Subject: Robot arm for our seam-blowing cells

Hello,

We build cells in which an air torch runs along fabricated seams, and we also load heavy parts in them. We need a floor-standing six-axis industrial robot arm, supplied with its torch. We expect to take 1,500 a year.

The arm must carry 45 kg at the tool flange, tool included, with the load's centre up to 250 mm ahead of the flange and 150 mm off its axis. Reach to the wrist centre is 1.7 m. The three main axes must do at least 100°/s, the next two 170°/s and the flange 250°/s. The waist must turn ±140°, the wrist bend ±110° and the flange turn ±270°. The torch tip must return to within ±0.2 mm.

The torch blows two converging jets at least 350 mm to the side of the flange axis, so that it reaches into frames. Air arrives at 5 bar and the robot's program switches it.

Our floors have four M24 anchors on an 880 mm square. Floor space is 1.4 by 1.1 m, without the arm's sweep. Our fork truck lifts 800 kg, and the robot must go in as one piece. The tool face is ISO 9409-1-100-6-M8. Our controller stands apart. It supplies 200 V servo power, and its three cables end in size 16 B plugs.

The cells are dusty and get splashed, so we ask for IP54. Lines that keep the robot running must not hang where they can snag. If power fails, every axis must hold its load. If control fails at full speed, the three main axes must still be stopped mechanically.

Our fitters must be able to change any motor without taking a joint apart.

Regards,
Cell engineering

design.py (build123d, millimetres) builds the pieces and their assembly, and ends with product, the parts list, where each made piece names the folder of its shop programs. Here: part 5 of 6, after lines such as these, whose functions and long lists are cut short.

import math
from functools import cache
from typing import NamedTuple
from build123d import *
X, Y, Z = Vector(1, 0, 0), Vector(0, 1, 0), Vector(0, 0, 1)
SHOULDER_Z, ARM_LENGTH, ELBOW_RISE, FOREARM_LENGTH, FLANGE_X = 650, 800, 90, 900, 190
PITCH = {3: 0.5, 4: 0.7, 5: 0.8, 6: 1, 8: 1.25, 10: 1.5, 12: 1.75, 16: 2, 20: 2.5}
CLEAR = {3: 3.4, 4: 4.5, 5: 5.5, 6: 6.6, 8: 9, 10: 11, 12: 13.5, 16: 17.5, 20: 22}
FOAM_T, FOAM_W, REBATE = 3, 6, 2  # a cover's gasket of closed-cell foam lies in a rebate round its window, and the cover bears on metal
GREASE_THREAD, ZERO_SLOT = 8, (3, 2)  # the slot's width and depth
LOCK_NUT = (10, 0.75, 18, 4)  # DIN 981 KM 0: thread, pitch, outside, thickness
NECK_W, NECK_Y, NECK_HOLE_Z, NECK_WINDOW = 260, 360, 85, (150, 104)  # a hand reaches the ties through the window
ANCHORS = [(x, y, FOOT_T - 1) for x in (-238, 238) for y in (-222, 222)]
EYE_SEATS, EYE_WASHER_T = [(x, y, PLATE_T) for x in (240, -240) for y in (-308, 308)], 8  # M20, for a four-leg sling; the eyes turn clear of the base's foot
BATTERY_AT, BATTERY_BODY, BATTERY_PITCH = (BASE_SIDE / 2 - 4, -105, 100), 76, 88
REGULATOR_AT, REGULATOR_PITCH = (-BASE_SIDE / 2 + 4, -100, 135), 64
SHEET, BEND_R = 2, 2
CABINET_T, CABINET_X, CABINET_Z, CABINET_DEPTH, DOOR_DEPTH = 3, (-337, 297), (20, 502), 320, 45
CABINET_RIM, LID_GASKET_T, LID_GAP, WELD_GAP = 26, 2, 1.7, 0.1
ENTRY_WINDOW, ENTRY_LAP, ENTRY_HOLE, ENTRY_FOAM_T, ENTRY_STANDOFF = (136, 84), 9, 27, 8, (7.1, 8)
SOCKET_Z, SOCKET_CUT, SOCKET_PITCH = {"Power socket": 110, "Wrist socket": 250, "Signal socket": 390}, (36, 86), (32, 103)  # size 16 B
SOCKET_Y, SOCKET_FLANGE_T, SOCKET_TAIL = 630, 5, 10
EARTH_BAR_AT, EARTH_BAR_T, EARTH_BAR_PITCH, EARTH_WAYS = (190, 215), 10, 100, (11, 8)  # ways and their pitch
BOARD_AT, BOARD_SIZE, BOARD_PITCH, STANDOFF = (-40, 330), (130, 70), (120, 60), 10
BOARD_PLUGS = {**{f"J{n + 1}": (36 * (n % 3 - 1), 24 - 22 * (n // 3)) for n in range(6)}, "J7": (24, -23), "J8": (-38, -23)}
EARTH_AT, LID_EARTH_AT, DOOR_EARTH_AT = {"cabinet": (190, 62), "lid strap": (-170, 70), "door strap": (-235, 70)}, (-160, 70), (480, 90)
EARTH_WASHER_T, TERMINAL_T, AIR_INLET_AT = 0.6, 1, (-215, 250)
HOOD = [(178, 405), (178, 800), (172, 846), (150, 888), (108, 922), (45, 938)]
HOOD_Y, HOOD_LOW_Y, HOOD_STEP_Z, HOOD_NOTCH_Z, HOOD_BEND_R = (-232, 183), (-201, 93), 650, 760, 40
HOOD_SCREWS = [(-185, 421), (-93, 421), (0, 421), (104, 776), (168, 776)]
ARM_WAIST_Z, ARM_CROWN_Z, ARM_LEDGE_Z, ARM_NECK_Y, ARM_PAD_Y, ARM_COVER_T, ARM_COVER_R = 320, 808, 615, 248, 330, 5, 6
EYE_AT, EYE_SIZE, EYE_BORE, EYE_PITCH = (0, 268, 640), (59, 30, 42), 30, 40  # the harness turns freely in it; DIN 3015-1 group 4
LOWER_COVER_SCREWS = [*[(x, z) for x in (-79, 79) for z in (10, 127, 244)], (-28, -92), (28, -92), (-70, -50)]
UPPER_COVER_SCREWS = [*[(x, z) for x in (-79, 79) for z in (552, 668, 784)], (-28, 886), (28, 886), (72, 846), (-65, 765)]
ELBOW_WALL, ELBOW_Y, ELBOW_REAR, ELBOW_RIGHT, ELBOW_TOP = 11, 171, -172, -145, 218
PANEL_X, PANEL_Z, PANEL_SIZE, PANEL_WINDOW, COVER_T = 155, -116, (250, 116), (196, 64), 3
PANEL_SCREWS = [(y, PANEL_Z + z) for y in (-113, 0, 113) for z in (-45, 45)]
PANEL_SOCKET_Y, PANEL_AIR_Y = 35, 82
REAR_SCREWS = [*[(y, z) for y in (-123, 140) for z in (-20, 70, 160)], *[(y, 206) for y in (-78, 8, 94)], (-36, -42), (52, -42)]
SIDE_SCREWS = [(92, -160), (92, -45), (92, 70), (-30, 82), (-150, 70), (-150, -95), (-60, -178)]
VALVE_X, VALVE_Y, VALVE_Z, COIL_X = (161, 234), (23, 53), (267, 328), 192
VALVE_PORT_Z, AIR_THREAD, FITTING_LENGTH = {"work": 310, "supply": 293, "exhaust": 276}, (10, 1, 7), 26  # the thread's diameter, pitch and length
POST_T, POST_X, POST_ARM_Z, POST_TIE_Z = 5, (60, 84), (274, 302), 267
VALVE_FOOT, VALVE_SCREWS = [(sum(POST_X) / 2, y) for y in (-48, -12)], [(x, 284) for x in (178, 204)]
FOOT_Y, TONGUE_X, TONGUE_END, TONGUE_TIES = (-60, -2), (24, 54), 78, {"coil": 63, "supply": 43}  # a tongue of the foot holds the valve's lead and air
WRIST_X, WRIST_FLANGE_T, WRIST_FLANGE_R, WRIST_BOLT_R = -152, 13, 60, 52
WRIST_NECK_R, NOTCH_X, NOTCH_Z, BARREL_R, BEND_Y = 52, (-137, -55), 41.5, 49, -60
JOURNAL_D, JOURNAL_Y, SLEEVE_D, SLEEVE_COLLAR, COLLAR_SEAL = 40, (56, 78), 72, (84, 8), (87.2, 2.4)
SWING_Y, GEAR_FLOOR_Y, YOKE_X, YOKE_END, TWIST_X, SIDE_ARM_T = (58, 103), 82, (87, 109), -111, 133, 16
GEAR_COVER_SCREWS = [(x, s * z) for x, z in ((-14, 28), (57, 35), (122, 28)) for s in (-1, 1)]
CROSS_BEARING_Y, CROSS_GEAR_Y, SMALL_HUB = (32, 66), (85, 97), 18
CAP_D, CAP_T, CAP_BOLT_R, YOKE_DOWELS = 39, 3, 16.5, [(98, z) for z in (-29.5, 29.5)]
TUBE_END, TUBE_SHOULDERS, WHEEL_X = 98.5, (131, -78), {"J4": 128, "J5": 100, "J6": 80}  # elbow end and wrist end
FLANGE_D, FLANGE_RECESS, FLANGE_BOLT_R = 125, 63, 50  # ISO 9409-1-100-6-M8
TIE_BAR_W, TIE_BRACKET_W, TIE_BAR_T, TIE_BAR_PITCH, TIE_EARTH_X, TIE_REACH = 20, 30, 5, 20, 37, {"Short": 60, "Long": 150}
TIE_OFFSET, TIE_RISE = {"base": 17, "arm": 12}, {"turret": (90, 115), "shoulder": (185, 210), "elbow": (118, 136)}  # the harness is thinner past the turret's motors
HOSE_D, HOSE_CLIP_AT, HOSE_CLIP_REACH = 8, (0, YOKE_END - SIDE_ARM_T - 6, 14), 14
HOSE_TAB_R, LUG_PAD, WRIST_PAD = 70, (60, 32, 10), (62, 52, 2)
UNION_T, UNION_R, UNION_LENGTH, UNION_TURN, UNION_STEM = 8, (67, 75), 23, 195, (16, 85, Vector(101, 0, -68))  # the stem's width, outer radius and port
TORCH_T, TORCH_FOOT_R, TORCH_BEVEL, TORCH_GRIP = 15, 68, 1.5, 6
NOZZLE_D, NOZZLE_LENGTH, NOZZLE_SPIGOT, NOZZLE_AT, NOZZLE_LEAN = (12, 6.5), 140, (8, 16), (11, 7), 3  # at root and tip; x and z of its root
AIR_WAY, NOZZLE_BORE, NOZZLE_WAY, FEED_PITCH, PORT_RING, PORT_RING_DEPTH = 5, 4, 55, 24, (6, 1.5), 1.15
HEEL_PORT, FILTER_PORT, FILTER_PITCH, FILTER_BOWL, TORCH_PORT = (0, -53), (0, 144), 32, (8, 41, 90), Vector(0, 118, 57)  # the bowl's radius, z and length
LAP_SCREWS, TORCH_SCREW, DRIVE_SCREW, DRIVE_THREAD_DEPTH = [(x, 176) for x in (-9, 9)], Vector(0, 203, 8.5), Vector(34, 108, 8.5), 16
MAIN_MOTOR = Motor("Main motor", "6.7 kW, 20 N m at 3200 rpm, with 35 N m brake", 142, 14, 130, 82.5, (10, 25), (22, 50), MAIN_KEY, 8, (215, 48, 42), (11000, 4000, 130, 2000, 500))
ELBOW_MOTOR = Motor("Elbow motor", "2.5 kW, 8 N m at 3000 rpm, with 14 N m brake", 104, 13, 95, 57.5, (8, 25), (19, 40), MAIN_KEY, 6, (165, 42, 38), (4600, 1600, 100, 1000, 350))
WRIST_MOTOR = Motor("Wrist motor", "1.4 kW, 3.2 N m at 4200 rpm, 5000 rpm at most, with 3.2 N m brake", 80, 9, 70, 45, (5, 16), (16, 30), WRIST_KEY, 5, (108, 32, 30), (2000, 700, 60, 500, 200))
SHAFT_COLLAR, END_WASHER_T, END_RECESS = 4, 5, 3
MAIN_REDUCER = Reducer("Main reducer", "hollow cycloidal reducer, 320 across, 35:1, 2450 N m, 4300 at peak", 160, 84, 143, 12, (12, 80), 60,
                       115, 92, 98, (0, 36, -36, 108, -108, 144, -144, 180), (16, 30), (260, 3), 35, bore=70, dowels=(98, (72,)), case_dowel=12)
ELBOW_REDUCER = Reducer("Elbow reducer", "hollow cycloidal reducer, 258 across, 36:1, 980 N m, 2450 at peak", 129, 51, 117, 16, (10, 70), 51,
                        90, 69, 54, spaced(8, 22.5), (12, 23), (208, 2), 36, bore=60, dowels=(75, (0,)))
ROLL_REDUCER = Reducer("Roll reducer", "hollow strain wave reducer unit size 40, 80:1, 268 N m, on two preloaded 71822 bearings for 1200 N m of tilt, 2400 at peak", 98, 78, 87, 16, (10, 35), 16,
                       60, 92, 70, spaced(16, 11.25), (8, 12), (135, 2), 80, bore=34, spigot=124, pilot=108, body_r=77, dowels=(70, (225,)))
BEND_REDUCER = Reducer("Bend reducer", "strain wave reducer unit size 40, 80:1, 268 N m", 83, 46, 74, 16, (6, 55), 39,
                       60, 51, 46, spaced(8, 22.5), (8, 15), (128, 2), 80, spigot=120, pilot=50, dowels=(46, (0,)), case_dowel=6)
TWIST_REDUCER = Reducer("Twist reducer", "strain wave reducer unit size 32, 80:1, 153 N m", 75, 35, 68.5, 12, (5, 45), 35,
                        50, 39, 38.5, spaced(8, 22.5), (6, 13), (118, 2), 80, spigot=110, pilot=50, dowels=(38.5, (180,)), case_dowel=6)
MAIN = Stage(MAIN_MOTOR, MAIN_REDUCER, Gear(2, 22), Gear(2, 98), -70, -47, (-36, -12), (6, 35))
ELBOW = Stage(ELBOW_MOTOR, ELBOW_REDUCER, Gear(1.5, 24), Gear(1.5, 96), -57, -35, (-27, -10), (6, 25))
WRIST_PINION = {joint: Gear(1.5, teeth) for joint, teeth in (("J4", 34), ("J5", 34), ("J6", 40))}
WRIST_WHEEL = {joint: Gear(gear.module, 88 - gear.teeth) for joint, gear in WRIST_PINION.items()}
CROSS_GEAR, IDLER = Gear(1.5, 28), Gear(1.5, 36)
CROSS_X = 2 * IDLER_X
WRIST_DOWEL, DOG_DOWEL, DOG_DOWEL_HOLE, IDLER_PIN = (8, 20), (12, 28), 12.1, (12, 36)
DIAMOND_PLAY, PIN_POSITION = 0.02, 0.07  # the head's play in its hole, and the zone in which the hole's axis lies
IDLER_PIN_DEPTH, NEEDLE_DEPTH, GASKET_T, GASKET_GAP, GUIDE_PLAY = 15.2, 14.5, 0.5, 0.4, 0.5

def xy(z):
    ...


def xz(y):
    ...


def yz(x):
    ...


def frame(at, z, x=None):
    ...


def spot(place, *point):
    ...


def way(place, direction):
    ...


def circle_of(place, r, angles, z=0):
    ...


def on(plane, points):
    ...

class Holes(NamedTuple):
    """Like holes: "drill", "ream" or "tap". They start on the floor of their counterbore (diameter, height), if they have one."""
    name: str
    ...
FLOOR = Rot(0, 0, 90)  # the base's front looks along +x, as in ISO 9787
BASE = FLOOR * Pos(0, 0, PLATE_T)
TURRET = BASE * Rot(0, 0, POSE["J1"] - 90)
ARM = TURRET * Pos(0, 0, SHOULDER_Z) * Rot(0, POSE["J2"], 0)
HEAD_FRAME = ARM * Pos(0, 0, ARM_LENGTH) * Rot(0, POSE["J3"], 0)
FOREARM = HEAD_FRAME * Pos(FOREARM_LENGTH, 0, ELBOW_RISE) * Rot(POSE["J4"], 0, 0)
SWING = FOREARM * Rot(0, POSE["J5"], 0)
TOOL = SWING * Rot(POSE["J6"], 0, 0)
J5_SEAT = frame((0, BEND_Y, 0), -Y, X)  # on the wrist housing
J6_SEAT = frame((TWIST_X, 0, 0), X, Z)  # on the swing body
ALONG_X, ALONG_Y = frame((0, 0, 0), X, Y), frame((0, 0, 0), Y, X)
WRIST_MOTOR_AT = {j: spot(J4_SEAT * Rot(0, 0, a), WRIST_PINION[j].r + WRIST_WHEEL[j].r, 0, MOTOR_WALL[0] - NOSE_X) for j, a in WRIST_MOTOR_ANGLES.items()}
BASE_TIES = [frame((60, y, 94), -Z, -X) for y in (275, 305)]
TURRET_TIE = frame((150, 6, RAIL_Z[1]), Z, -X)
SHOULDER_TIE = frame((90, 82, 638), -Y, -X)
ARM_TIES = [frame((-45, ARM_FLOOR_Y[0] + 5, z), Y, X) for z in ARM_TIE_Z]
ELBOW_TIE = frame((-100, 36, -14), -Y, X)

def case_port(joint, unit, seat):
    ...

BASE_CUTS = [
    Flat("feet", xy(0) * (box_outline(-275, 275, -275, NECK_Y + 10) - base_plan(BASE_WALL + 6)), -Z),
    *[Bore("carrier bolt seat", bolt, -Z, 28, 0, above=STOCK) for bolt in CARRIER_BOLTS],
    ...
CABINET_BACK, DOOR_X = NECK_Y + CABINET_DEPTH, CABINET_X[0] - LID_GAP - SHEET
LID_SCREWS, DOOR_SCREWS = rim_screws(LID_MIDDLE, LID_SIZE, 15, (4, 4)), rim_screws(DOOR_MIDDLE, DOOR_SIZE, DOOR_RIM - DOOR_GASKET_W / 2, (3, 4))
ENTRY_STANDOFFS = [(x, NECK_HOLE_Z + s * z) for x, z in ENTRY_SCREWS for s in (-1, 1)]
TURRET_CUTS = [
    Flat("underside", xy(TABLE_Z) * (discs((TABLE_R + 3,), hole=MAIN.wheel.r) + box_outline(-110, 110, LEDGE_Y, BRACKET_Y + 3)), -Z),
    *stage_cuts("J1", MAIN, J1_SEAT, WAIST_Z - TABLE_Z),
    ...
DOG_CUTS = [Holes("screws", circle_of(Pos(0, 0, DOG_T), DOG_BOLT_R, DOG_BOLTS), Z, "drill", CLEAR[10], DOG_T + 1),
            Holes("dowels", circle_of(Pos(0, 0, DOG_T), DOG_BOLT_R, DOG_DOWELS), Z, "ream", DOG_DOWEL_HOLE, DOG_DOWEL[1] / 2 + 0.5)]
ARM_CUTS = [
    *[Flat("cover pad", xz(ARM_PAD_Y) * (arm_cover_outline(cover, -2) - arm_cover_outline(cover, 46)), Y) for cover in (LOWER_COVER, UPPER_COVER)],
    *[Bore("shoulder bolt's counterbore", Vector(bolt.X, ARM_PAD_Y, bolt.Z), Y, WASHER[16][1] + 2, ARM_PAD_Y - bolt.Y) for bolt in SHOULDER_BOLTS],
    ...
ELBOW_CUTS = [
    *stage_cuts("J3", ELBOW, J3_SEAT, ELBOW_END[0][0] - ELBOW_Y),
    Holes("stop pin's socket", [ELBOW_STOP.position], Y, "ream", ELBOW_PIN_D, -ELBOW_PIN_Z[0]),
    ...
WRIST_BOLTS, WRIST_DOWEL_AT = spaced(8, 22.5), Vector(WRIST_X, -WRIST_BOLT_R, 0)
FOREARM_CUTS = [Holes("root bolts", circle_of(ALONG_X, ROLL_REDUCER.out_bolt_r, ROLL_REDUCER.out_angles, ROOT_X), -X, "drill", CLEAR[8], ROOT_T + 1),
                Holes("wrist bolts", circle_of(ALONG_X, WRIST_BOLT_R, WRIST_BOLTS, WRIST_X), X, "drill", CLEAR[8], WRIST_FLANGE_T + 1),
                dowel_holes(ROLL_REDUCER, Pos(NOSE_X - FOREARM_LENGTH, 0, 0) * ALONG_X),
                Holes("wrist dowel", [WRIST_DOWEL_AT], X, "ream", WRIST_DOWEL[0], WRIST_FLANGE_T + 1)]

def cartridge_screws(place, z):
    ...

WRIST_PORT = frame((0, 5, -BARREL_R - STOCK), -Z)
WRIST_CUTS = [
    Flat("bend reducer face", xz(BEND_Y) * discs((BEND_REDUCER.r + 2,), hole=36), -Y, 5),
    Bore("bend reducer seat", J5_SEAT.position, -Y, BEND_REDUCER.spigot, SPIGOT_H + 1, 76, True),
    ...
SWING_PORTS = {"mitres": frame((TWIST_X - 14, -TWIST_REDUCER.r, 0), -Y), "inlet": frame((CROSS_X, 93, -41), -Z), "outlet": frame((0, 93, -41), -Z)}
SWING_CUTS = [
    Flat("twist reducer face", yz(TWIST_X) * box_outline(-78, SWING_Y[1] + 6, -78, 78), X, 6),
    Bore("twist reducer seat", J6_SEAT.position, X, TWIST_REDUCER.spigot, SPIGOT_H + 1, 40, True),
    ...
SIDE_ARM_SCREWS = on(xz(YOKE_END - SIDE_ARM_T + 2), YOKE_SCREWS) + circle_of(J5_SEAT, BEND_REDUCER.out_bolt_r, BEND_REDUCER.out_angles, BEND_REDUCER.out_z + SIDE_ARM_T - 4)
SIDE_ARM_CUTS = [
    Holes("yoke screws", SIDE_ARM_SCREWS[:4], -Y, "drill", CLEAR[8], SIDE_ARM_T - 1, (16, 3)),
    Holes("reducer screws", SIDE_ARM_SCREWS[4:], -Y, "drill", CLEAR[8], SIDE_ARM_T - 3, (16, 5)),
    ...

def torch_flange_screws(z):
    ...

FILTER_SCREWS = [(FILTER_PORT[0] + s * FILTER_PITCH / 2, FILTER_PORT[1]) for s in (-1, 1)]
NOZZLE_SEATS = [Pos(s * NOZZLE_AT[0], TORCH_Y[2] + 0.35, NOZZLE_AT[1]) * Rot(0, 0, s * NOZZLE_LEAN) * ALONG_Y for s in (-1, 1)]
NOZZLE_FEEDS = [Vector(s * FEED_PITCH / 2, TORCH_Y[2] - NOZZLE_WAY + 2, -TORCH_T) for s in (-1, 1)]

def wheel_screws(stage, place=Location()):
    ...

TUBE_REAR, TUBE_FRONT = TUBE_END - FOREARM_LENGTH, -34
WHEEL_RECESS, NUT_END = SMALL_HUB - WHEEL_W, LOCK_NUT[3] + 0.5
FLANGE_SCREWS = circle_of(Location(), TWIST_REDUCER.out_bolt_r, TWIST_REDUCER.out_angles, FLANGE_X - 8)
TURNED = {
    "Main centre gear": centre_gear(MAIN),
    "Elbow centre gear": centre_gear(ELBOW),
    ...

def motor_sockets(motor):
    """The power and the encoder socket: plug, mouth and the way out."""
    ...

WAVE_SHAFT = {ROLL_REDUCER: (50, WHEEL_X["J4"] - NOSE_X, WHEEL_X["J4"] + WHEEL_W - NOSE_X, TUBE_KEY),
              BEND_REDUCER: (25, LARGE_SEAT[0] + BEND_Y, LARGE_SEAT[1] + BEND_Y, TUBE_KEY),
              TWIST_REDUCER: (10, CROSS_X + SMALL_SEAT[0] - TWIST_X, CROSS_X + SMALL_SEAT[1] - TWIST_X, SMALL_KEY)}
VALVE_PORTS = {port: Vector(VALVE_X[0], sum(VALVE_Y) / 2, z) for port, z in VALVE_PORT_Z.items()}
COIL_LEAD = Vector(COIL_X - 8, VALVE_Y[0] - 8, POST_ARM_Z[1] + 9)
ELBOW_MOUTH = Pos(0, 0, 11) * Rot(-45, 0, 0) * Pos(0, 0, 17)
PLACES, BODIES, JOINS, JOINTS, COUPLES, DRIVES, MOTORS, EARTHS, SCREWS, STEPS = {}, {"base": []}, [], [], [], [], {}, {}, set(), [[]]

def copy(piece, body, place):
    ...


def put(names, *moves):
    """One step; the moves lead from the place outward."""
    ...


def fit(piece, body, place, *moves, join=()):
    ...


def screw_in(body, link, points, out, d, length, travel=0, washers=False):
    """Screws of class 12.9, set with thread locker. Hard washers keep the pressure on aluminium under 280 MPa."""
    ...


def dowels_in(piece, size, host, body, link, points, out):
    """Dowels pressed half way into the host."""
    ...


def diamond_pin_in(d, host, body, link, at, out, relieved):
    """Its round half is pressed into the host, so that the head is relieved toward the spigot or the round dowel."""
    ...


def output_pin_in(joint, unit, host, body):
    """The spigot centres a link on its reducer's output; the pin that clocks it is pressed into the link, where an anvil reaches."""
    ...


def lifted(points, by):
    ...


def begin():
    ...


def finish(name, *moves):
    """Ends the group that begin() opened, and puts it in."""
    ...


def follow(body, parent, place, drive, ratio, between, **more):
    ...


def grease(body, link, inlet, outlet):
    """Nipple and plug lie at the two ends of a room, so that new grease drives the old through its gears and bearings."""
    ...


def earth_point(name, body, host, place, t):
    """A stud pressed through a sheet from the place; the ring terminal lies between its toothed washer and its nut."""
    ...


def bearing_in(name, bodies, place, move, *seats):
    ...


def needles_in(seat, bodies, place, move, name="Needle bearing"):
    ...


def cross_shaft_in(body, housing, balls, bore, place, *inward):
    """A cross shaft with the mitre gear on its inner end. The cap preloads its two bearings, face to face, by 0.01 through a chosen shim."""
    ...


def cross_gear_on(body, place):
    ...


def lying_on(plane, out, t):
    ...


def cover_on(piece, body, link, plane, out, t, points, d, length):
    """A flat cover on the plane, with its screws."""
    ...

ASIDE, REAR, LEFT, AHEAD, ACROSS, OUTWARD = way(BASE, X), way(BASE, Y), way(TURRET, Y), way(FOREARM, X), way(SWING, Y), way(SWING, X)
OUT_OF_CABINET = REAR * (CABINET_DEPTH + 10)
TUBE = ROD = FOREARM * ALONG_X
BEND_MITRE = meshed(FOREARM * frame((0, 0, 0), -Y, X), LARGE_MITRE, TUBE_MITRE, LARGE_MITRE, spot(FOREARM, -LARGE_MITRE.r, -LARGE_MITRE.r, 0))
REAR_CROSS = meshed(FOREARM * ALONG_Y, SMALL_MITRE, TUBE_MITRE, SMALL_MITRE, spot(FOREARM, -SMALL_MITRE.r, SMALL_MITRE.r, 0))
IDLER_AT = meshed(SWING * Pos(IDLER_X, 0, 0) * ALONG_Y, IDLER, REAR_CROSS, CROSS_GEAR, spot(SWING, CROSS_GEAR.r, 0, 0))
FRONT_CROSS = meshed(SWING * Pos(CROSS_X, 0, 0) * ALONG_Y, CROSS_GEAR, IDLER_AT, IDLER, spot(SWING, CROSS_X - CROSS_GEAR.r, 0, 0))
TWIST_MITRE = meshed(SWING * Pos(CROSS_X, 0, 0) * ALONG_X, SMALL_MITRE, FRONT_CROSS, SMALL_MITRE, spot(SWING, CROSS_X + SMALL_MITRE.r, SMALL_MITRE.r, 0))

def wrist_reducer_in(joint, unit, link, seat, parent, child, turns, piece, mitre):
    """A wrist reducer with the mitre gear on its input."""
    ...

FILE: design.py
def assemble_wrist():
    fit("O-ring 84x2", "forearm", TUBE * Pos(0, 0, WRIST_X + COLLAR_SEAL[1] / 2), AHEAD * 150)
    begin()
    housing = fit("Wrist housing", "forearm", FOREARM)
    for s in (1, -1):
        fit("Wrist pad", "forearm", FOREARM * frame((-92, 0, s * NOTCH_Z), Z * s, X), way(FOREARM, Z) * s * 30, join=(housing, "glue"))
    diamond_pin_in(WRIST_DOWEL[0], housing, "forearm", FOREARM, WRIST_DOWEL_AT, -X, Y)
    fit("Seal sleeve", "forearm", FOREARM * ALONG_Y, ACROSS * 30, join=(housing, "glue"))  # retaining compound holds and seals it, and leaves the bearing bore under it true; the 6908 traps it
    rear_mitre = cross_shaft_in("rear cross shaft", "forearm", "rear cross shaft by J5", FOREARM * ALONG_Y, REAR_CROSS, ACROSS * -80)
    finish("wrist housing", AHEAD * 160)
    heads = circle_of(ALONG_X, WRIST_BOLT_R, WRIST_BOLTS, WRIST_X - WRIST_FLANGE_T)
    fit("Hose tab", "forearm", HOSE_TAB, way(HOSE_TAB, X) * 40)
    screw_in("forearm", FOREARM, lifted(heads[2:4], X * -SHEET), -X, 8, 30)
    for head in heads[:2] + heads[4:]:
        screw_in("forearm", FOREARM, [head], -X, 8, 30, washers=True)
    bend_mitre = wrist_reducer_in("J5", BEND_REDUCER, FOREARM, J5_SEAT, "forearm", "swing", -1, "Large mitre gear", BEND_MITRE)
    grease("forearm", FOREARM, case_port("J5", BEND_REDUCER, J5_SEAT), WRIST_PORT)
    begin()
    swing = fit("Swing body", "swing", SWING)
    bearing_in("Bearing 6908", ("swing", "forearm"), SWING * ALONG_Y * Pos(0, 0, JOURNAL_Y[1] - 12), ACROSS * -30, swing, housing)  # N7 outside and a push fit, j6, inside
    fit("Swing seal", "swing", SWING * ALONG_Y * Pos(0, 0, SWING_Y[0] + 7.5) * Rot(180, 0, 0), ACROSS * -20, join=(swing, "press"))
    fit("Idler pin", "swing", IDLER_AT * Pos(0, 0, GEAR_FLOOR_Y - IDLER_PIN_DEPTH), ACROSS * 45, join=(swing, "press"))
    begin()  # the front cross shaft is built up in its cartridge on the bench, where a socket reaches its lock nut
    cartridge = SWING * Pos(CROSS_X, 0, 0) * ALONG_Y
    fit("Cross cartridge", "swing", cartridge)
    front_mitre = cross_shaft_in("front cross shaft", "swing", "swing", cartridge, FRONT_CROSS)
    finish("cross cartridge", ACROSS * 110)
    screw_in("swing", cartridge, cartridge_screws(Location(), JOURNAL_Y[1]), Z, 4, 12)
    finish("swing body", ACROSS * 45, OUTWARD * 140)
    lower, upper = on(xz(YOKE_END), YOKE_DOWELS)
    dowels_in("Wrist dowel", WRIST_DOWEL, swing, "swing", SWING, [lower], -Y)
    diamond_pin_in(WRIST_DOWEL[0], swing, "swing", SWING, upper, -Y, Z)
    begin()
    output_pin_in("J5", BEND_REDUCER, fit("Side arm", "swing", SWING), "swing")
    finish("side arm", ACROSS * -20)
    screw_in("swing", SWING, SIDE_ARM_SCREWS[4:], -Y, 8, 25, washers=True)
    screw_in("swing", SWING, SIDE_ARM_SCREWS[:4], -Y, 8, 35, washers=True)
    rear_gear, front_gear = cross_gear_on("rear cross shaft", REAR_CROSS), cross_gear_on("front cross shaft", FRONT_CROSS)
    fit("Thrust washer", "swing", IDLER_AT * Pos(0, 0, GEAR_FLOOR_Y), ACROSS * 30)
    begin()
    idler = fit("Idler", "idler", IDLER_AT)
    needles_in(idler, ("idler", "swing"), IDLER_AT * Pos(0, 0, CROSS_GEAR_Y[0] + 1), ACROSS * 25)
    finish("idler", ACROSS * 30)
    fit("Thrust washer", "swing", IDLER_AT * Pos(0, 0, SWING_Y[1] - THRUST_T), ACROSS * 10)
    fit("Gear cover gasket", "swing", SWING * xz(SWING_Y[1] - GASKET_GAP + GASKET_T).location, ACROSS * 20)
    cover_on("Gear cover", "swing", SWING, xz(SWING_Y[1]), Y, ARM_COVER_T, GEAR_COVER_SCREWS, 5, 16)
    twist_mitre = wrist_reducer_in("J6", TWIST_REDUCER, SWING, J6_SEAT, "swing", "flange", 1, "Small mitre gear", TWIST_MITRE)
    grease("swing", SWING, SWING_PORTS["mitres"], case_port("J6", TWIST_REDUCER, J6_SEAT))
    grease("swing", SWING, SWING_PORTS["inlet"], SWING_PORTS["outlet"])
    begin()
    flange = fit("Tool flange", "flange", FLANGE)
    output_pin_in("J6", TWIST_REDUCER, flange, "flange")
    fit("Tool dowel", "flange", FLANGE * Pos(FLANGE_BOLT_R, 0, FLANGE_X - 10), OUTWARD * 20, join=(flange, "press"))
    finish("tool flange", OUTWARD * 20)
    screw_in("flange", FLANGE, FLANGE_SCREWS, Z, 6, 20)

    # Several axes turn the rear cross shaft, the rod and two of the rotors. A couple has one driver, so each other axis's share
    # is a hinge of its own, whose body is a bearing of that shaft
    rod_mitre, tube_mitre = "Small mitre gear-1", "Large mitre gear-1"
    follow("drive tube", "forearm", TUBE * Pos(0, 0, TUBE_SHOULDERS[1] + 12), "J5 input", 1, [tube_mitre, bend_mitre])
    follow("front cross shaft", "swing", FRONT_CROSS * Pos(0, 0, 50), "J6 input", -1, [front_mitre, twist_mitre])
    follow("idler", "swing", IDLER_AT * Pos(0, 0, 90), "front cross shaft", -CROSS_GEAR.teeth / IDLER.teeth, [idler, front_gear])
    follow("rear cross shaft by J5", "forearm", REAR_CROSS * Pos(0, 0, 50), "J5", 1, [rear_gear, idler])
    follow("rear cross shaft", "rear cross shaft by J5", REAR_CROSS * Pos(0, 0, 50), "idler", -IDLER.teeth / CROSS_GEAR.teeth, [rear_gear, idler])
    follow("drive rod by J5", "drive tube", ROD * Pos(0, 0, TUBE_FRONT - 6), "rear cross shaft by J5", 1 - BEND_REDUCER.ratio, [rod_mitre, rear_mitre])
    follow("drive rod", "drive rod by J5", ROD * Pos(0, 0, TUBE_FRONT - 6), "rear cross shaft", 1, [rod_mitre, rear_mitre])
    for joint, chain in (("J5", [(" by J4", "J4", 1), ("", "drive tube", 1)]), ("J4", [("", "J4 input", 1)]),
                         ("J6", [(" by J4", "J4", 1), (" by J5", "drive tube", 1 / BEND_REDUCER.ratio), ("", "drive rod", 1)])):
        parent, spur = "elbow", -WRIST_WHEEL[joint].teeth / WRIST_PINION[joint].teeth
        for share, drive, ratio in chain:
            follow(f"{joint} rotor{share}", parent, MOTORS[joint][1], drive, spur * ratio, [f"{joint} pinion-1", f"{joint} wheel-1"])
            parent = f"{joint} rotor{share}"


def assemble_covers():
    panel = yz(PANEL_X)
    for piece, body, link, face, out in (("Connector gasket", "elbow", HEAD_FRAME, panel, X), ("Elbow rear gasket", "elbow", HEAD_FRAME, yz(ELBOW_REAR), -X), ("Elbow side gasket", "elbow", HEAD_FRAME, xz(ELBOW_RIGHT), -Y),
                                         ("Lower arm gasket", "lower arm", ARM, xz(ARM_PAD_Y), Y), ("Upper arm gasket", "lower arm", ARM, xz(ARM_PAD_Y), Y)):
        fit(piece, body, link * Pos(out * -REBATE) * lying_on(face, out, FOAM_T), way(link, out) * 20, join=("Lower arm-1" if link is ARM else "Elbow housing-1", "glue"))  # self-adhesive
    begin()
    fit("Connector plate", "elbow", HEAD_FRAME * panel.location)
    for piece, y in (("Tool socket", PANEL_SOCKET_Y), ("Air union", PANEL_AIR_Y)):
        fit(piece, "elbow", HEAD_FRAME * frame((PANEL_X + COVER_T, y, PANEL_Z), X), AHEAD * 20)
        fit(f"{piece} nut", "elbow", HEAD_FRAME * frame((PANEL_X, y, PANEL_Z), -X), AHEAD * -20)
    finish("connector plate", AHEAD * 60)
    fit("Tool plug", "elbow", HEAD_FRAME * frame((PANEL_X + COVER_T + 16, PANEL_SOCKET_Y, PANEL_Z), X), AHEAD * 15, join=("Tool socket-1", "press"))  # its coupling ring locks it
    screw_in("elbow", HEAD_FRAME, on(yz(PANEL_X + COVER_T), PANEL_SCREWS), X, 6, 16)
    cover_on("Elbow rear cover", "elbow", HEAD_FRAME, yz(ELBOW_REAR), -X, COVER_T, REAR_SCREWS, 6, 12)
    cover_on("Elbow side cover", "elbow", HEAD_FRAME, xz(ELBOW_RIGHT), -Y, COVER_T, SIDE_SCREWS, 6, 12)
    cover_on("Lower arm cover", "lower arm", ARM, xz(ARM_PAD_Y), Y, ARM_COVER_T, LOWER_COVER_SCREWS, 6, 16)
    cover_on("Upper arm cover", "lower arm", ARM, xz(ARM_PAD_Y), Y, ARM_COVER_T, UPPER_COVER_SCREWS, 6, 16)
    begin()
    wrap = fit("Motor cover", "turret", TURRET)
    fit("Motor cover end", "turret", TURRET, LEFT * -60, join=(wrap, "weld"))  # TIG corner seams; they end 150 above the lower edge, so that the flanks spring onto the cast rails
    fit("Motor cover cheek", "turret", TURRET * xz(HOOD_Y[1]).location, LEFT * 30, join=(wrap, "weld"))
    finish("motor cover", Z * 35, LEFT * -25, Z * 95, LEFT * -480)
    for s in (1, -1):
        screw_in("turret", TURRET, on(yz(s * HOOD[0][0]), HOOD_SCREWS), X * s, 6, 12)
    for s in (-1, 1):
        half = BASE * frame((0, NECK_Y + ENTRY_STANDOFF[1], NECK_HOLE_Z), Y, X * -s)
        begin()
        fit("Entry seal", "base", half * Pos(0, 0, -ENTRY_FOAM_T), REAR * -20, join=(fit("Entry plate", "base", half), "glue"))
        finish("upper entry plate" if s > 0 else "lower entry plate", REAR * 12, ASIDE * -120, Z * 25, OUT_OF_CABINET)
    screw_in("base", BASE, on(xz(NECK_Y + ENTRY_STANDOFF[1] + CABINET_T), ENTRY_STANDOFFS), Y, 4, 10)
    fit("Lid gasket", "base", BASE * xz(CABINET_BACK + LID_GASKET_T).location, REAR * 30)
    begin()
    lid = BASE * xz(CABINET_BACK + LID_GAP + SHEET).location
    earth_point("lid", "base", fit("Cabinet lid", "base", lid), lid * Pos(*LID_EARTH_AT), SHEET)
    finish("cabinet lid", REAR * 60)
    screw_in("base", lid, on(Plane.XY, LID_SCREWS), -Z, 5, 10)
    fit("Door gasket", "base", BASE * yz(CABINET_X[0] - LID_GASKET_T).location, ASIDE * -30, join=("Cabinet-1", "glue"))  # self-adhesive
    begin()
    earth_point("door", "base", fit("Cabinet door", "base", BASE), BASE * yz(DOOR_X).location * Pos(*DOOR_EARTH_AT), SHEET)
    finish("cabinet door", ASIDE * -60)
    screw_in("base", BASE, on(yz(DOOR_X), DOOR_SCREWS), -X, 5, 10)


def assemble_outfit():
    fit("Mounting plate", "base", FLOOR, Z * -30)
    for anchor in ANCHORS:
        screw_in("base", BASE, [anchor], Z, 20, 45)
    for seat in EYE_SEATS:
        fit("Eyebolt washer", "base", FLOOR * Pos(seat), Z * 40)
        fit("Eyebolt", "base", FLOOR * Pos(seat) * Pos(0, 0, EYE_WASHER_T), Z * 40)
    assemble_valve()
    assemble_torch()


def assemble_valve():
    begin()
    fit("Valve bracket", "elbow", HEAD_FRAME)
    put([copy(part, "elbow", HEAD_FRAME) for part in ("Valve", "Valve coil")], LEFT * 20)
    screw_in("elbow", HEAD_FRAME, on(xz(VALVE_Y[0] - POST_T), VALVE_SCREWS), -Y, 6, 16)
    for piece, port in zip(("Push-in fitting 8", "Push-in fitting 6", "Silencer"), VALVE_PORTS.values()):  # set with thread sealant
        fit(piece, "elbow", HEAD_FRAME * frame(port, -X, Y), AHEAD * -12)
    finish("valve", way(HEAD_FRAME, Z) * 40)
    screw_in("elbow", HEAD_FRAME, on(xy(ELBOW_TOP + POST_T), VALVE_FOOT), Z, 6, 16)
    fit("Hose clip", "swing", HOSE_CLIP, ACROSS * -20)
    screw_in("swing", HOSE_CLIP, [(0, 0, 1.5)], Z, 6, 10)


def port_rings_in(points, out):
    """Grease holds them in their seats."""
    put([copy("O-ring 6x1.5", "flange", TORCH * Pos(p)) for p in lifted(points, out * -PORT_RING_DEPTH / 2)], way(TORCH, out) * 40)


def assemble_torch():
    """The air passes the union, the hose along the bracket, the filter, the metering block and the torch to its two nozzles."""
    put([copy("Rotary union rotor", "flange", TORCH), copy("Rotary union stator", "swing", UNION)], OUTWARD * 100)
    port_rings_in([HEEL_PORT], Z)
    begin()
    fit("Torch drive", "flange", TORCH)
    port_rings_in([FILTER_PORT, *NOZZLE_FEEDS], Z)
    begin()
    torch = fit("Torch", "flange", TORCH)
    for seat in NOZZLE_SEATS:
        fit("Nozzle", "flange", TORCH * seat, way(TORCH * seat, Z) * (NOZZLE_SPIGOT[1] + 2), OUTWARD * 30, join=(torch, "glue"))  # retaining compound holds and seals it
    finish("torch head", OUTWARD * 40)
    screw_in("flange", TORCH, [TORCH_SCREW], Z, 6, 35)
    fit("Torch bracket", "flange", TORCH, OUTWARD * 30)
    screw_in("flange", TORCH, on(xy(TORCH_T), LAP_SCREWS), Z, 6, 45)
    screw_in("flange", TORCH, [DRIVE_SCREW], Z, 6, 20)
    fit("Hose elbow", "flange", HEEL, OUTWARD * 15)  # it swivels on its stud, which is set with thread sealant
    finish("torch", OUTWARD * 70)
    screw_in("flange", TORCH, torch_flange_screws(TORCH_GRIP), Z, 8, 25, washers=True)
    begin()
    put([copy(part, "flange", TORCH) for part in ("Torch filter head", "Torch filter bowl")])
    port_rings_in([(*FILTER_PORT, TORCH_T)], -Z)
    finish("torch filter", OUTWARD * 30)
    screw_in("flange", TORCH, on(xy(TORCH_T + 4), FILTER_SCREWS), Z, 4, 12)


THRUST_T = 1.95
EARTH_BAR = BASE * frame(on(xz(NECK_Y + STANDOFF), [EARTH_BAR_AT])[0], Y, -X)
FLANGE = TOOL * frame((0, 0, 0), X, Z)
TORCH = TOOL * ALONG_X * Pos(0, 0, FLANGE_X + UNION_T)
UNION = SWING * ALONG_X * Pos(0, 0, FLANGE_X + UNION_T) * Rot(0, 0, UNION_TURN)
HEEL = TORCH * Pos(*HEEL_PORT, TORCH_T)
HOSE_CLIP = SWING * frame(HOSE_CLIP_AT, -Y, -Z) * Rot(0, 0, 50)
HOSE_TAB = TUBE * Rot(0, 0, 135) * Pos(0, 0, WRIST_X - WRIST_FLANGE_T - SHEET)


# ---- Wiring
# The controller stands in a cabinet of its own and reaches the robot through its three sockets.
#   Motors: three phases, 200 V, from one servo amplifier each; the stop button opens the amplifiers' contactors.
#     By the power socket's 40 A contacts J1, J2: 23 A (40 peak) and J3: 11 A (28 peak); by the wrist socket's 16 A contacts J4, J5, J6: 5.5 A (14 peak).
#   Brakes: 90 V DC, 0.4 A each, from the controller's brake outputs, by the wrist socket; they close when these drop.
#   Encoders: 5 V, 0.2 A each, on twisted cores of 0.34 mm2, and a screened serial pair, by the signal socket and the battery board.
#     The controller senses the 5 V at the board; from there the farthest encoder loses 0.1 V at 60 C.
#   Turn counters: 6 V, under 1 mA, from four D cells through the board's fuse and diode.
#   Earth: from the leading earth contacts of the power and the wrist socket to the earth bar; from there a wire to each motor,
#     which bonds turret and elbow, and to studs on cabinet, base and lower arm; a strap to the lid.
#   Valve: 24 V, 0.13 A, from a robot output, by the signal socket and the tool socket. Air: 5 bar from the filter regulator.
# The harness is crimped on the bench, threaded from the turret both ways, and tied with each axis at the middle of its range.
# Across the axes its fine-stranded wires lie loose in a sleeve, and only the stretch along each axis counts for twist: 430 at J1, 360 at J2 and 330 at J3.
# That is 380, 290 and 440 degrees a metre; no cable there is over 4 across, so all bear 500, and the single wires 900.
PHASES = {"J1": (6, 23), "J2": (6, 23), "J3": (2.5, 11), "J4": (1.5, 5.5), "J5": (1.5, 5.5), "J6": (1.5, 5.5)}  # mm2, A
LEAD_LENGTH = {"J1": 155, "J2": 150, "J3": 155, "J4": 135, "J5": 125, "J6": 135, "J7": 105, "J8": 110, "M1": 195, "E1": 130, "M2": 560, "E2": 475,
               "M3": 190, "E3": 175, "M4": 330, "E4": 280, "M5": 260, "E5": 215, "M6": 190, "E6": 140}


def pt(link, *point):
    return list(spot(link, *point))


def lead_end(link, at, out, **words):
    return {**words, "at": pt(link, at), "out": list(way(link, Vector(out)))}


def hold(link, at, along, **words):
    return {**words, "at": pt(link, at), "along": list(way(link, Vector(along)))}


def ring_end(name):
    stud, place = EARTHS[name]
    return lead_end(place, (0, 0, 0), Y, on=stud, by="ring M5", row=list(way(place, Z)))


def tied(*via):
    return {"via": list(via), "cover": "ties"}


def sleeved(*via):
    return {"via": list(via), "cover": "braid"}


def power_wire(net, start, end, mm2, colour="green-yellow", amps=0):
    return [net, start, end, f"{mm2} mm2 PTFE flex 600 V {colour}", amps]


def arm_harness():
    """From the sockets and the battery board through the three hollow reducers to the motors, the tool socket and the air outlet."""
    ends = {**{name: lead_end(BASE, (CABINET_X[1] - SOCKET_TAIL, SOCKET_Y, z), -X, on="Cabinet-1", drawn=f"{piece}-1", by=f"heavy-duty {poles}", amps=amps, fitted_in_place=True)
               for (piece, z), (name, poles, amps) in zip(SOCKET_Z.items(), (("power", 12, 40), ("wrist power", 32, 16), ("signal", 72, 10)))},
            "bar": lead_end(EARTH_BAR, (0, -6, EARTH_BAR_T / 2), -Y, on="Earth bar-1", by="ferrule", pitch=EARTH_WAYS[1], row=list(ASIDE)),
            "earth": ring_end("cabinet"), "base earth": ring_end("base"), "arm earth": ring_end("lower arm"),
            "cells": lead_end(BASE, Vector(BATTERY_AT) - X * 48, -X, on="Battery box-1", by="spade 4.8", pitch=14, row=list(REAR)),
            "air in": lead_end(BASE, (AIR_INLET_AT[0], NECK_Y + 14, AIR_INLET_AT[1]), Y, on="Air union-1", by="fitting"),
            "air out": lead_end(HEAD_FRAME, (PANEL_X + COVER_T - 14, PANEL_AIR_Y, PANEL_Z), -X, on="Air union-2", by="fitting"),
            "tool": lead_end(HEAD_FRAME, (PANEL_X + COVER_T - 14, PANEL_SOCKET_Y, PANEL_Z), -X, on="Connector plate-1", drawn="Tool socket-1", by="M17 8", fitted_in_place=True),
            **{ref: {"board": "Battery board-1", "ref": ref, "keyed": "numbered sleeves"} for ref in BOARD_PLUGS}}
    across = {name: hold(place, (TIE_REACH["Short"], 0, TIE_BAR_T + TIE_OFFSET["base" if n <= len(BASE_TIES) else "arm"]), -Y, tie=f"Tie bar-{n}") for n, (name, place) in
              enumerate((("base", BASE * BASE_TIES[0]), ("neck", BASE * BASE_TIES[1]), ("shoulder", ARM * ARM_TIES[0]), ("arm", ARM * ARM_TIES[1])), 1)}
    holds = {**across,
             **{name: hold(TURRET * TURRET_TIE, (TIE_REACH["Long"], 0, rise), Z, tie="Turret tie bracket-1") for name, rise in zip(("waist", "turret"), TIE_RISE["turret"])},
             **{name: hold(TURRET * SHOULDER_TIE, (TIE_REACH["Short"], 0, rise), Z, tie="Shoulder tie bracket-1") for name, rise in zip(("hub", "loop"), TIE_RISE["shoulder"])},
             **{name: hold(HEAD_FRAME * ELBOW_TIE, (TIE_REACH["Short"], 0, rise), Z, tie="Elbow tie bracket-1") for name, rise in zip(("pipe", "elbow"), TIE_RISE["elbow"])},
             "entry": hold(BASE, (0, NECK_Y + 22, NECK_HOLE_Z), -Y),
             "board": hold(BASE, (BOARD_AT[0], 432, BOARD_AT[1] - 95), -Z),
             "sockets": hold(BASE, (110, 425, SOCKET_Z["Power socket"]), -X),
             "wrist": hold(HEAD_FRAME, (-145, -50, -10), Y)}
    runs = [*[[ref, LEAD_LENGTH[ref], "board"] for ref in BOARD_PLUGS],
            ["signal", 480, pt(BASE, 150, 590, 385), pt(BASE, 0, 470, 335), "board"],
            tied("board", 190, pt(BASE, -15, 432, 130), "entry"),
            tied("power", 290, pt(BASE, 200, 530, 105), "sockets"),
            tied("wrist power", 325, pt(BASE, 205, 525, 180), "sockets"),
            ["bar", 160, pt(BASE, 180, 400, 140), "sockets"],
            ["earth", 130, pt(BASE, 175, 400, 100), "sockets"],
            tied("sockets", 140, pt(BASE, 40, 425, 95), "entry"),
            ["air in", 345, pt(BASE, -170, 440, 200), pt(BASE, -50, 430, 100), "entry"],
            {"via": ["entry", 78, "neck"], "cover": "shrink"},
            *[[a, round(math.dist(holds[a]["at"], holds[b]["at"])), b] for a, b in (("neck", "base"), ("waist", "turret"), ("loop", "hub"), ("shoulder", "arm"), ("pipe", "elbow"))],
            *[[name, 95, pt(place, TIE_EARTH_X + 6, 50, 14), end] for name, place, end in (("neck", BASE * BASE_TIES[1], "base earth"), ("shoulder", ARM * ARM_TIES[0], "arm earth"))],
            ["base", 480, pt(BASE, 60, 130, 60), pt(BASE, 150, -80, 80), "cells"],
            sleeved("base", 765, pt(BASE, 0, 100, 28), pt(BASE, 0, 0, 110), pt(BASE, 0, 0, 350), "waist"),
            tied("turret", 395, pt(TURRET, 55, 0, 602), pt(TURRET, 115, -50, 605), pt(TURRET, 122, -135, 612), pt(TURRET, 75, -178, 628), "loop"),
            sleeved("hub", 540, pt(ARM, 0, 80, 0), pt(ARM, 0, 240, 0), pt(ARM, 5, 305, 65), "shoulder"),
            sleeved("arm", 1020, pt(ARM, 8, 280, 400), pt(ARM, Vector(EYE_AT) + Y * EYE_SIZE[2] / 2), pt(ARM, 0, 303, 745), pt(HEAD_FRAME, 0, 235, 0), pt(HEAD_FRAME, 0, 120, 0), "pipe"),
            tied("elbow", 170, pt(HEAD_FRAME, -75, -128, -15), pt(HEAD_FRAME, -130, -105, -12), "wrist"),
            ["elbow", 315, pt(HEAD_FRAME, 5, -118, -12), pt(HEAD_FRAME, 75, -40, -55), "tool"],
            ["elbow", 350, pt(HEAD_FRAME, 5, -115, -5), pt(HEAD_FRAME, 80, 0, -50), "air out"]]
    over_motor = [pt(TURRET, -50, 25, 620), pt(TURRET, -55, 20, 730)]  # clear of the J1 motor's way out
    guides = {"M1": [pt(TURRET, 25, -40, 590), pt(TURRET, 40, -95, 588)], "E1": [pt(TURRET, -25, 25, 615)],
              "M2": [*over_motor, pt(TURRET, -20, -70, 830), pt(TURRET, 55, -140, 855)], "E2": [*over_motor, pt(TURRET, -55, -150, 785)],
              **dict.fromkeys(("M3", "E3"), [pt(HEAD_FRAME, -75, -115, -20), pt(HEAD_FRAME, -125, -115, -45)]),
              **{f"{kind}{joint[1]}": [pt(HEAD_FRAME, -150, m.Y + reach, m.Z - 30)] for joint, m in WRIST_MOTOR_AT.items() for kind, reach in (("M", 80), ("E", 60))}}
    earths = [("power.PE", 6), ("wrist power.PE", 2.5), ("earth.1", 6), ("base earth.1", 6), ("arm earth.1", 2.5), *[(f"M{n}.4", mm2) for n, (mm2, _) in enumerate(PHASES.values(), 1)]]
    wires = [*[power_wire("PE", f"bar.{n}", end, mm2) for n, (end, mm2) in enumerate(earths, 1)],
             ["BAT", "cells.1", "J8.1", "AWG22 red", 0.01], ["GND", "cells.2", "J8.2", "AWG22 black", 0.01]]
    link = [*[f"D{n}{line}" for n in range(1, 7) for line in "PN"], "SENSE", "SCREEN", "+5V", "GND"]  # the last pair senses the 5 V
    cables = [{"kind": "16x0.14 screened twisted-pair cable", "d": 7, "from": "signal", "to": "J7", "cores": [[net, str(n), str(n), "white", 0.02] for n, net in enumerate(link, 1)]},
              {"kind": "4x0.34 PTFE robot cable", "d": 4.3, "from": "signal", "to": "J7",
               "cores": [[net, str(n), str(n), colour, 0.6] for n, (net, colour) in enumerate((("+5V", "red"), ("+5V", "orange"), ("GND", "black"), ("GND", "blue")), len(link) + 1)]},
              {"kind": "4x0.25 PTFE robot cable", "d": 4, "from": "signal", "to": "tool",
               "cores": [[net, str(20 + n), str(n), colour, 0.5] for n, (net, colour) in enumerate((("RO1", "black"), ("0V", "blue"), ("+24V", "brown"), ("RI1", "white")), 1)]},
              {"kind": "PU hose 6x4", "d": 6, "from": "air in", "to": "air out"}]
    for n, (joint, (mm2, amps)) in enumerate(PHASES.items(), 1):
        motor, place, hosts = MOTORS[joint]
        for name, host, (plug, mouth, out) in zip((f"M{n}", f"E{n}"), hosts, motor_sockets(motor)):
            ends[name] = lead_end(place, mouth, out, on=host, by=plug, row=list(way(place, X if out == Y else Y)), keyed="numbered sleeves")
            if motor is WRIST_MOTOR:  # angled plugs, which leave room under the rear cover
                ends[name]["exit"] = list(way(HEAD_FRAME, Y))
            via = [{"J1": "turret", "J2": "turret", "J3": "elbow"}.get(joint, "wrist"), LEAD_LENGTH[name], *guides.get(name, []), name]
            runs.append(sleeved(*via) if name[0] == "M" else via)
        socket, first = "power" if n <= 3 else "wrist power", 3 * ((n - 1) % 3)
        wires += [power_wire(f"{phase}{n}", f"{socket}.{first + pin}", f"M{n}.{pin}", mm2, colour, amps) for pin, (phase, colour) in enumerate(zip("UVW", ("red", "white", "black")), 1)]
        wires += [power_wire(f"{pole}{n}", f"wrist power.{15 + 2 * n + k}", f"M{n}.{5 + k}", 1.5, colour, 0.4) for k, (pole, colour) in enumerate((("BKP", "yellow"), ("BKN", "blue")))]
        cables.append({"kind": "3x0.34 PTFE twisted robot cable", "d": 3.9, "from": joint, "to": f"E{n}",
                       "cores": [["+5V", "1", "1", "red", 0.2], ["GND", "2", "2", "black", 0.2], ["VBAT", "5", "5", "orange", 0.01]]})
        cables.append({"kind": "2x0.14 screened twisted-pair robot cable", "d": 4, "from": joint, "to": f"E{n}",
                       "cores": [[f"D{n}P", "3", "3", "white", 0.02], [f"D{n}N", "4", "4", "brown", 0.02], ["SCREEN", "6", "6", "grey", 0]]})  # the third is the screen's drain wire
    return {"name": "Arm", "after": "@J6 motor", "ends": ends, "holds": holds, "runs": runs, "wires": wires, "cables": cables}

def harnesses():
    head, face = HEAD_FRAME, PANEL_X + COVER_T
    valve = {port: lead_end(head, VALVE_PORTS[port] - X * FITTING_LENGTH, -X, on=f"Push-in fitting {d}-1", by="fitting") for port, d in (("work", 8), ("supply", 6))}
    foot = {port: {"foot": hold(head, (sum(TONGUE_X) / 2, y, ELBOW_TOP + POST_T + 4), X, tie="Valve bracket-1")} for port, y in TONGUE_TIES.items()}
    return [arm_harness(),
            *[{"name": f"{cover.title()} earth", "after": "@cabinet", "ends": {"cabinet": ring_end(f"{cover} strap"), cover: ring_end(cover)},
               "runs": [["cabinet", length, pt(BASE, *slack), cover]], "wires": [["PE", "cabinet.1", f"{cover}.1", "4 mm2 flex green-yellow"]]}
              for cover, length, slack in (("lid", 440, (-165, 520, 190)), ("door", 270, (-290, 420, 190)))],
            {"name": "Valve lead",
             "ends": {"plug": lead_end(head, (face + 74, PANEL_SOCKET_Y, PANEL_Z), X, on="Tool socket-1", drawn="Tool plug-1", by="M17 8"), "coil": lead_end(head, COIL_LEAD, -X, on="Valve coil-1", by="lead")},
             "holds": foot["coil"],
             "runs": [["plug", 595, pt(head, 255, 55, -145), pt(head, 220, 105, -105), pt(head, 195, 116, 99), pt(head, 160, 96, 195), pt(head, 100, 72, 229),
                       "foot", 325, pt(head, -25, 50, 244), pt(head, -5, 8, 268), pt(head, 80, 5, 296), "coil"]],
             "cables": [{"kind": "2x0.5 grey cable", "d": 7, "from": "plug", "to": "coil", "cores": [["RO1", "1", "1", "brown", 0.13], ["0V", "2", "2", "blue", 0.13]]}]},
            {"name": "Valve air",
             "ends": {"union": lead_end(head, (face + 16, PANEL_AIR_Y, PANEL_Z), X, on="Air union-2", by="fitting"), "supply": valve["supply"]},
             "holds": foot["supply"],
             "runs": [["union", 500, pt(head, 205, 108, -75), pt(head, 190, 108, 99), pt(head, 160, 86, 195), pt(head, 100, 56, 229),
                       "foot", 250, pt(head, -22, 48, 250), pt(head, 40, 48, 281), "supply"]],
             "cables": [{"kind": "grey PU hose 6x4", "d": 6, "from": "union", "to": "supply"}]},
            {"name": "Air supply",
             "ends": {"regulator": lead_end(BASE, Vector(REGULATOR_AT) + (-46, 44, 61), Y, on="Filter regulator-1", by="fitting"),
                      "union": lead_end(BASE, (AIR_INLET_AT[0], NECK_Y - 16, AIR_INLET_AT[1]), -Y, on="Air union-1", by="fitting")},
             "runs": [["regulator", 445, pt(BASE, -305, 150, 200), "union"]],
             "cables": [{"kind": "grey PU hose 6x4", "d": 6, "from": "regulator", "to": "union"}]},
            {"name": "Torch hose",
             "ends": {"work": valve["work"], "union": lead_end(UNION, UNION_STEM[2], X, on="Rotary union stator-1", by="fitting")},
             "holds": {"valve": hold(head, (sum(POST_X) / 2, VALVE_Y[0] + 8, POST_TIE_Z), way(Rot(0, 10, 0), X), tie="Valve bracket-1"),
                       "tab": hold(HOSE_TAB, (HOSE_TAB_R, 0, -6), Y, tie="Hose tab-1"), "clip": hold(HOSE_CLIP, (HOSE_CLIP_REACH, 0, HOSE_D / 2 + 2.5), Y, by="Hose clip-1")},
             "runs": [["work", 245, pt(head, 70, 22, 315), pt(head, 15, 2, 303), pt(head, 2, 16, 272), "valve"],
                      {"cover": "conduit 10",
                       "via": ["valve", 1055, pt(head, 205, 20, 236), pt(head, 300, -35, 190), pt(head, 430, -80, 50), pt(head, 500, -45, -38), pt(head, 600, 55, -15), pt(head, 700, 75, 90), "tab"]},
                      ["tab", 440, pt(FOREARM, -165, -105, -20), pt(FOREARM, -70, -145, -55), "clip"],
                      ["clip", 215, pt(SWING, 60, -158, 28), pt(SWING, 115, -165, -15), "union"]],
             "cables": [{"kind": "black PU hose 8x5", "d": HOSE_D, "from": "work", "to": "union"}]},
            {"name": "Filter hose",
             "ends": {"heel": lead_end(HEEL * ELBOW_MOUTH, (0, 0, 0), Z, on="Hose elbow-1", by="fitting"), "filter": lead_end(TORCH, TORCH_PORT, -Y, on="Torch filter head-1", by="fitting")},
             "runs": [["heel", 164, pt(TORCH, 0, 0, 58), pt(TORCH, 0, 60, 56), "filter"]],
             "cables": [{"kind": "black PU hose 8x5", "d": HOSE_D, "from": "heel", "to": "filter"}]}]


# ---- What each piece is
YELLOW, GREY, BLACK = "#f0b410 paint", "#45433f paint", "blackened steel"
GEAR_STEEL, CAST_ALUMINIUM, SHEET_STEEL, SHEET_ALUMINIUM = "case-hardening steel 16MnCr5", "aluminium A356", "steel DC01", "aluminium 5052-H32"  # the foundry treats A356 to T6
MADE = [(("Base",), "cast iron", GREY),
        (("Turret",), "ductile iron", YELLOW),
        (("Lower arm", "Elbow housing", "Forearm", "Wrist housing", "Swing body", "Side arm"), CAST_ALUMINIUM, YELLOW),
        (("Mounting plate", "Cabinet", "Cabinet end", "Cabinet frame"), "mild steel S235", GREY),
        (("Dog ring", "Stop lug"), "mild steel S235", YELLOW),
        (("Cabinet lid", "Cabinet door"), SHEET_STEEL, GREY),
        (("Motor cover", "Motor cover end", "Motor cover cheek"), SHEET_STEEL, YELLOW),
        (("Tie bar", "Turret tie bracket", "Shoulder tie bracket", "Elbow tie bracket"), "structural steel S355", "zinc steel"),
        (("Hose tab", "Entry plate"), SHEET_STEEL, "zinc steel"),
        (("Valve bracket",), "structural steel S355", GREY),
        (("Lower arm cover", "Upper arm cover", "Elbow rear cover", "Elbow side cover", "Connector plate", "Gear cover"), SHEET_ALUMINIUM, YELLOW),
        ([name for name, spec in TURNED.items() if spec.teeth], GEAR_STEEL, "steel"),
        (("Cross shaft", "Tube coupling", "Main cable pipe", "Elbow cable pipe"), "alloy steel 42CrMo4", "steel"),
        (("Drive tube", "Rear drive tube", "Drive rod"), "hardened shaft steel", "steel"),
        (("Cross spacer", "Cross cartridge", "Bearing cap", "Tool flange"), "steel C45", BLACK),
        (("Main cable guide", "Elbow cable guide"), "acetal (POM)", "white plastic"),
        (("Bearing sleeve",), "aluminium 7075-T6", "aluminium"),
        (("Torch bracket",), "aluminium 6061-T6", "#26282c paint"),
        (("Torch",), "aluminium 6061-T6", "#4c4e52 paint"),
        (("Nozzle",), "aluminium 6061-T6", "aluminium"),
        (("Lug pad", "Wrist pad", "Gear cover gasket", "Lid gasket", "Door gasket"), "rubber NBR", "black rubber"),
        (("Lower arm gasket", "Upper arm gasket", "Elbow rear gasket", "Elbow side gasket", "Connector gasket", "Entry seal"), "foam", "black rubber"),
        (("Battery board",), "FR4", "green plastic"),
        (("Stop pin", "Elbow stop pin"), "structural steel S355", BLACK),
        (("Seal sleeve",), "bearing steel 100Cr6", "steel")]


def bought(name, finish="steel", material="steel", **more):
    return {"bought": name, "finish": finish, "material": material, **more}


def thread(d, at, toward, male=False, pitch=None):
    return {"male": male, "d": d, "pitch": pitch or PITCH[d], "from": list(Vector(at)), "to": list(Vector(at) + toward)}


def drive_pieces():
    pieces = {}
    for m in (MAIN_MOTOR, ELBOW_MOTOR, WRIST_MOTOR):
        for part, finish, grams in zip(("stator", "rotor", "bearing", "brake", "encoder"), ("black paint", "steel", "steel", "black paint", "#c0281e plastic"), m.grams):
            pieces[f"{m.name} {part}"] = bought(f"AC servo motor 200 V {m.rating}, shaft seal and absolute encoder", finish, grams=grams)
        pieces[f"{m.name} rotor"]["threads"] = [thread(m.end_thread, (0, 0, m.shaft[1]), Z * -22)]
        pieces[f"O-ring {m.pilot}x1.5"] = {"bought": f"ORING {m.pilot}x1.5"}
        pieces[f"End washer M{m.end_thread}"] = bought(f"hardened shaft-end washer {CLEAR[m.end_thread]} x {m.shaft[0] + 7} x {END_WASHER_T}")
    masses = {MAIN_REDUCER: (20500, 19000, 1800, 1600), ELBOW_REDUCER: (8600, 8200, 1500, 1000), ROLL_REDUCER: (4500, 3400, 1100, 500), BEND_REDUCER: (2900, 1600, 850, 500), TWIST_REDUCER: (2300, 1000, 500, 430)}
    for u, grams in masses.items():
        parts = ("case", "output", "wave generator", "bearing") if u.spigot else ("case", "carrier", "input sleeve", "bearing")
        for part, finish, g in zip(parts, (YELLOW, YELLOW if u.body_r else BLACK, "steel", "steel"), grams):
            pieces[f"{u.name} {part}"] = bought(u.bought, finish, grams=g)
        pieces[f"{u.name} {parts[1]}"]["threads"] = [thread(u.out_thread[0], p, Z * -u.out_thread[1]) for p in circle_of(Location(), u.out_bolt_r, u.out_angles, u.out_z)]
        pieces[f"{u.name} case"]["threads"] = [thread(GREASE_THREAD, u.port, X * -10)]
        pieces[f"{u.name} seal"] = bought(u.bought, "black rubber", "rubber NBR")
        pieces["O-ring {}x{}".format(*u.oring)] = {"bought": "ORING {}x{}".format(*u.oring)}
    pieces["Twist reducer wave generator"]["threads"] = [thread(LOCK_NUT[0], Z * (WAVE_SHAFT[TWIST_REDUCER][1] + 1.5), Z * -(NUT_END + 1.5), True, LOCK_NUT[1])]
    for s in (MAIN, ELBOW):
        pieces[f"{s.reducer.name} input sleeve"]["threads"] = [thread(6, (p.X, p.Y, s.teeth_z[1] - 3), Z * 18) for p in wheel_screws(s)]
        pieces[f"Pipe seal {s.reducer.bore}"] = bought(f"lip seal DIN 3760 {s.reducer.bore} x {s.reducer.bore + 15} x 8", "black rubber", "rubber NBR")
    return pieces


def pin_tolerances():
    """The position of every pin hole; the reducers are ordered to the same."""
    holes = {name: [Vector(p) - cut.out * 3 for cut in cuts if isinstance(cut, Holes) and cut.kind == "ream" and "dowel" in cut.name for p in cut.points]
             for name, cuts in (("Base", BASE_CUTS), ("Turret", TURRET_CUTS), ("Dog ring", DOG_CUTS), ("Lower arm", ARM_CUTS), ("Elbow housing", ELBOW_CUTS), ("Forearm", FOREARM_CUTS),
                                ("Wrist housing", WRIST_CUTS), ("Swing body", SWING_CUTS), ("Side arm", SIDE_ARM_CUTS), ("Tool flange", TURNED["Tool flange"].cuts))}
    for u in (MAIN_REDUCER, ELBOW_REDUCER, ROLL_REDUCER, BEND_REDUCER, TWIST_REDUCER):
        holes[f"{u.name} case"] = [u.case_dowel_at + Z * 3]
        holes[f"{u.name} {'output' if u.spigot else 'carrier'}"] = circle_of(Location(), *u.dowels, u.out_z - 3)
    return {name: {"features": [{"at": list(p), "position": PIN_POSITION} for p in points]} for name, points in holes.items()}
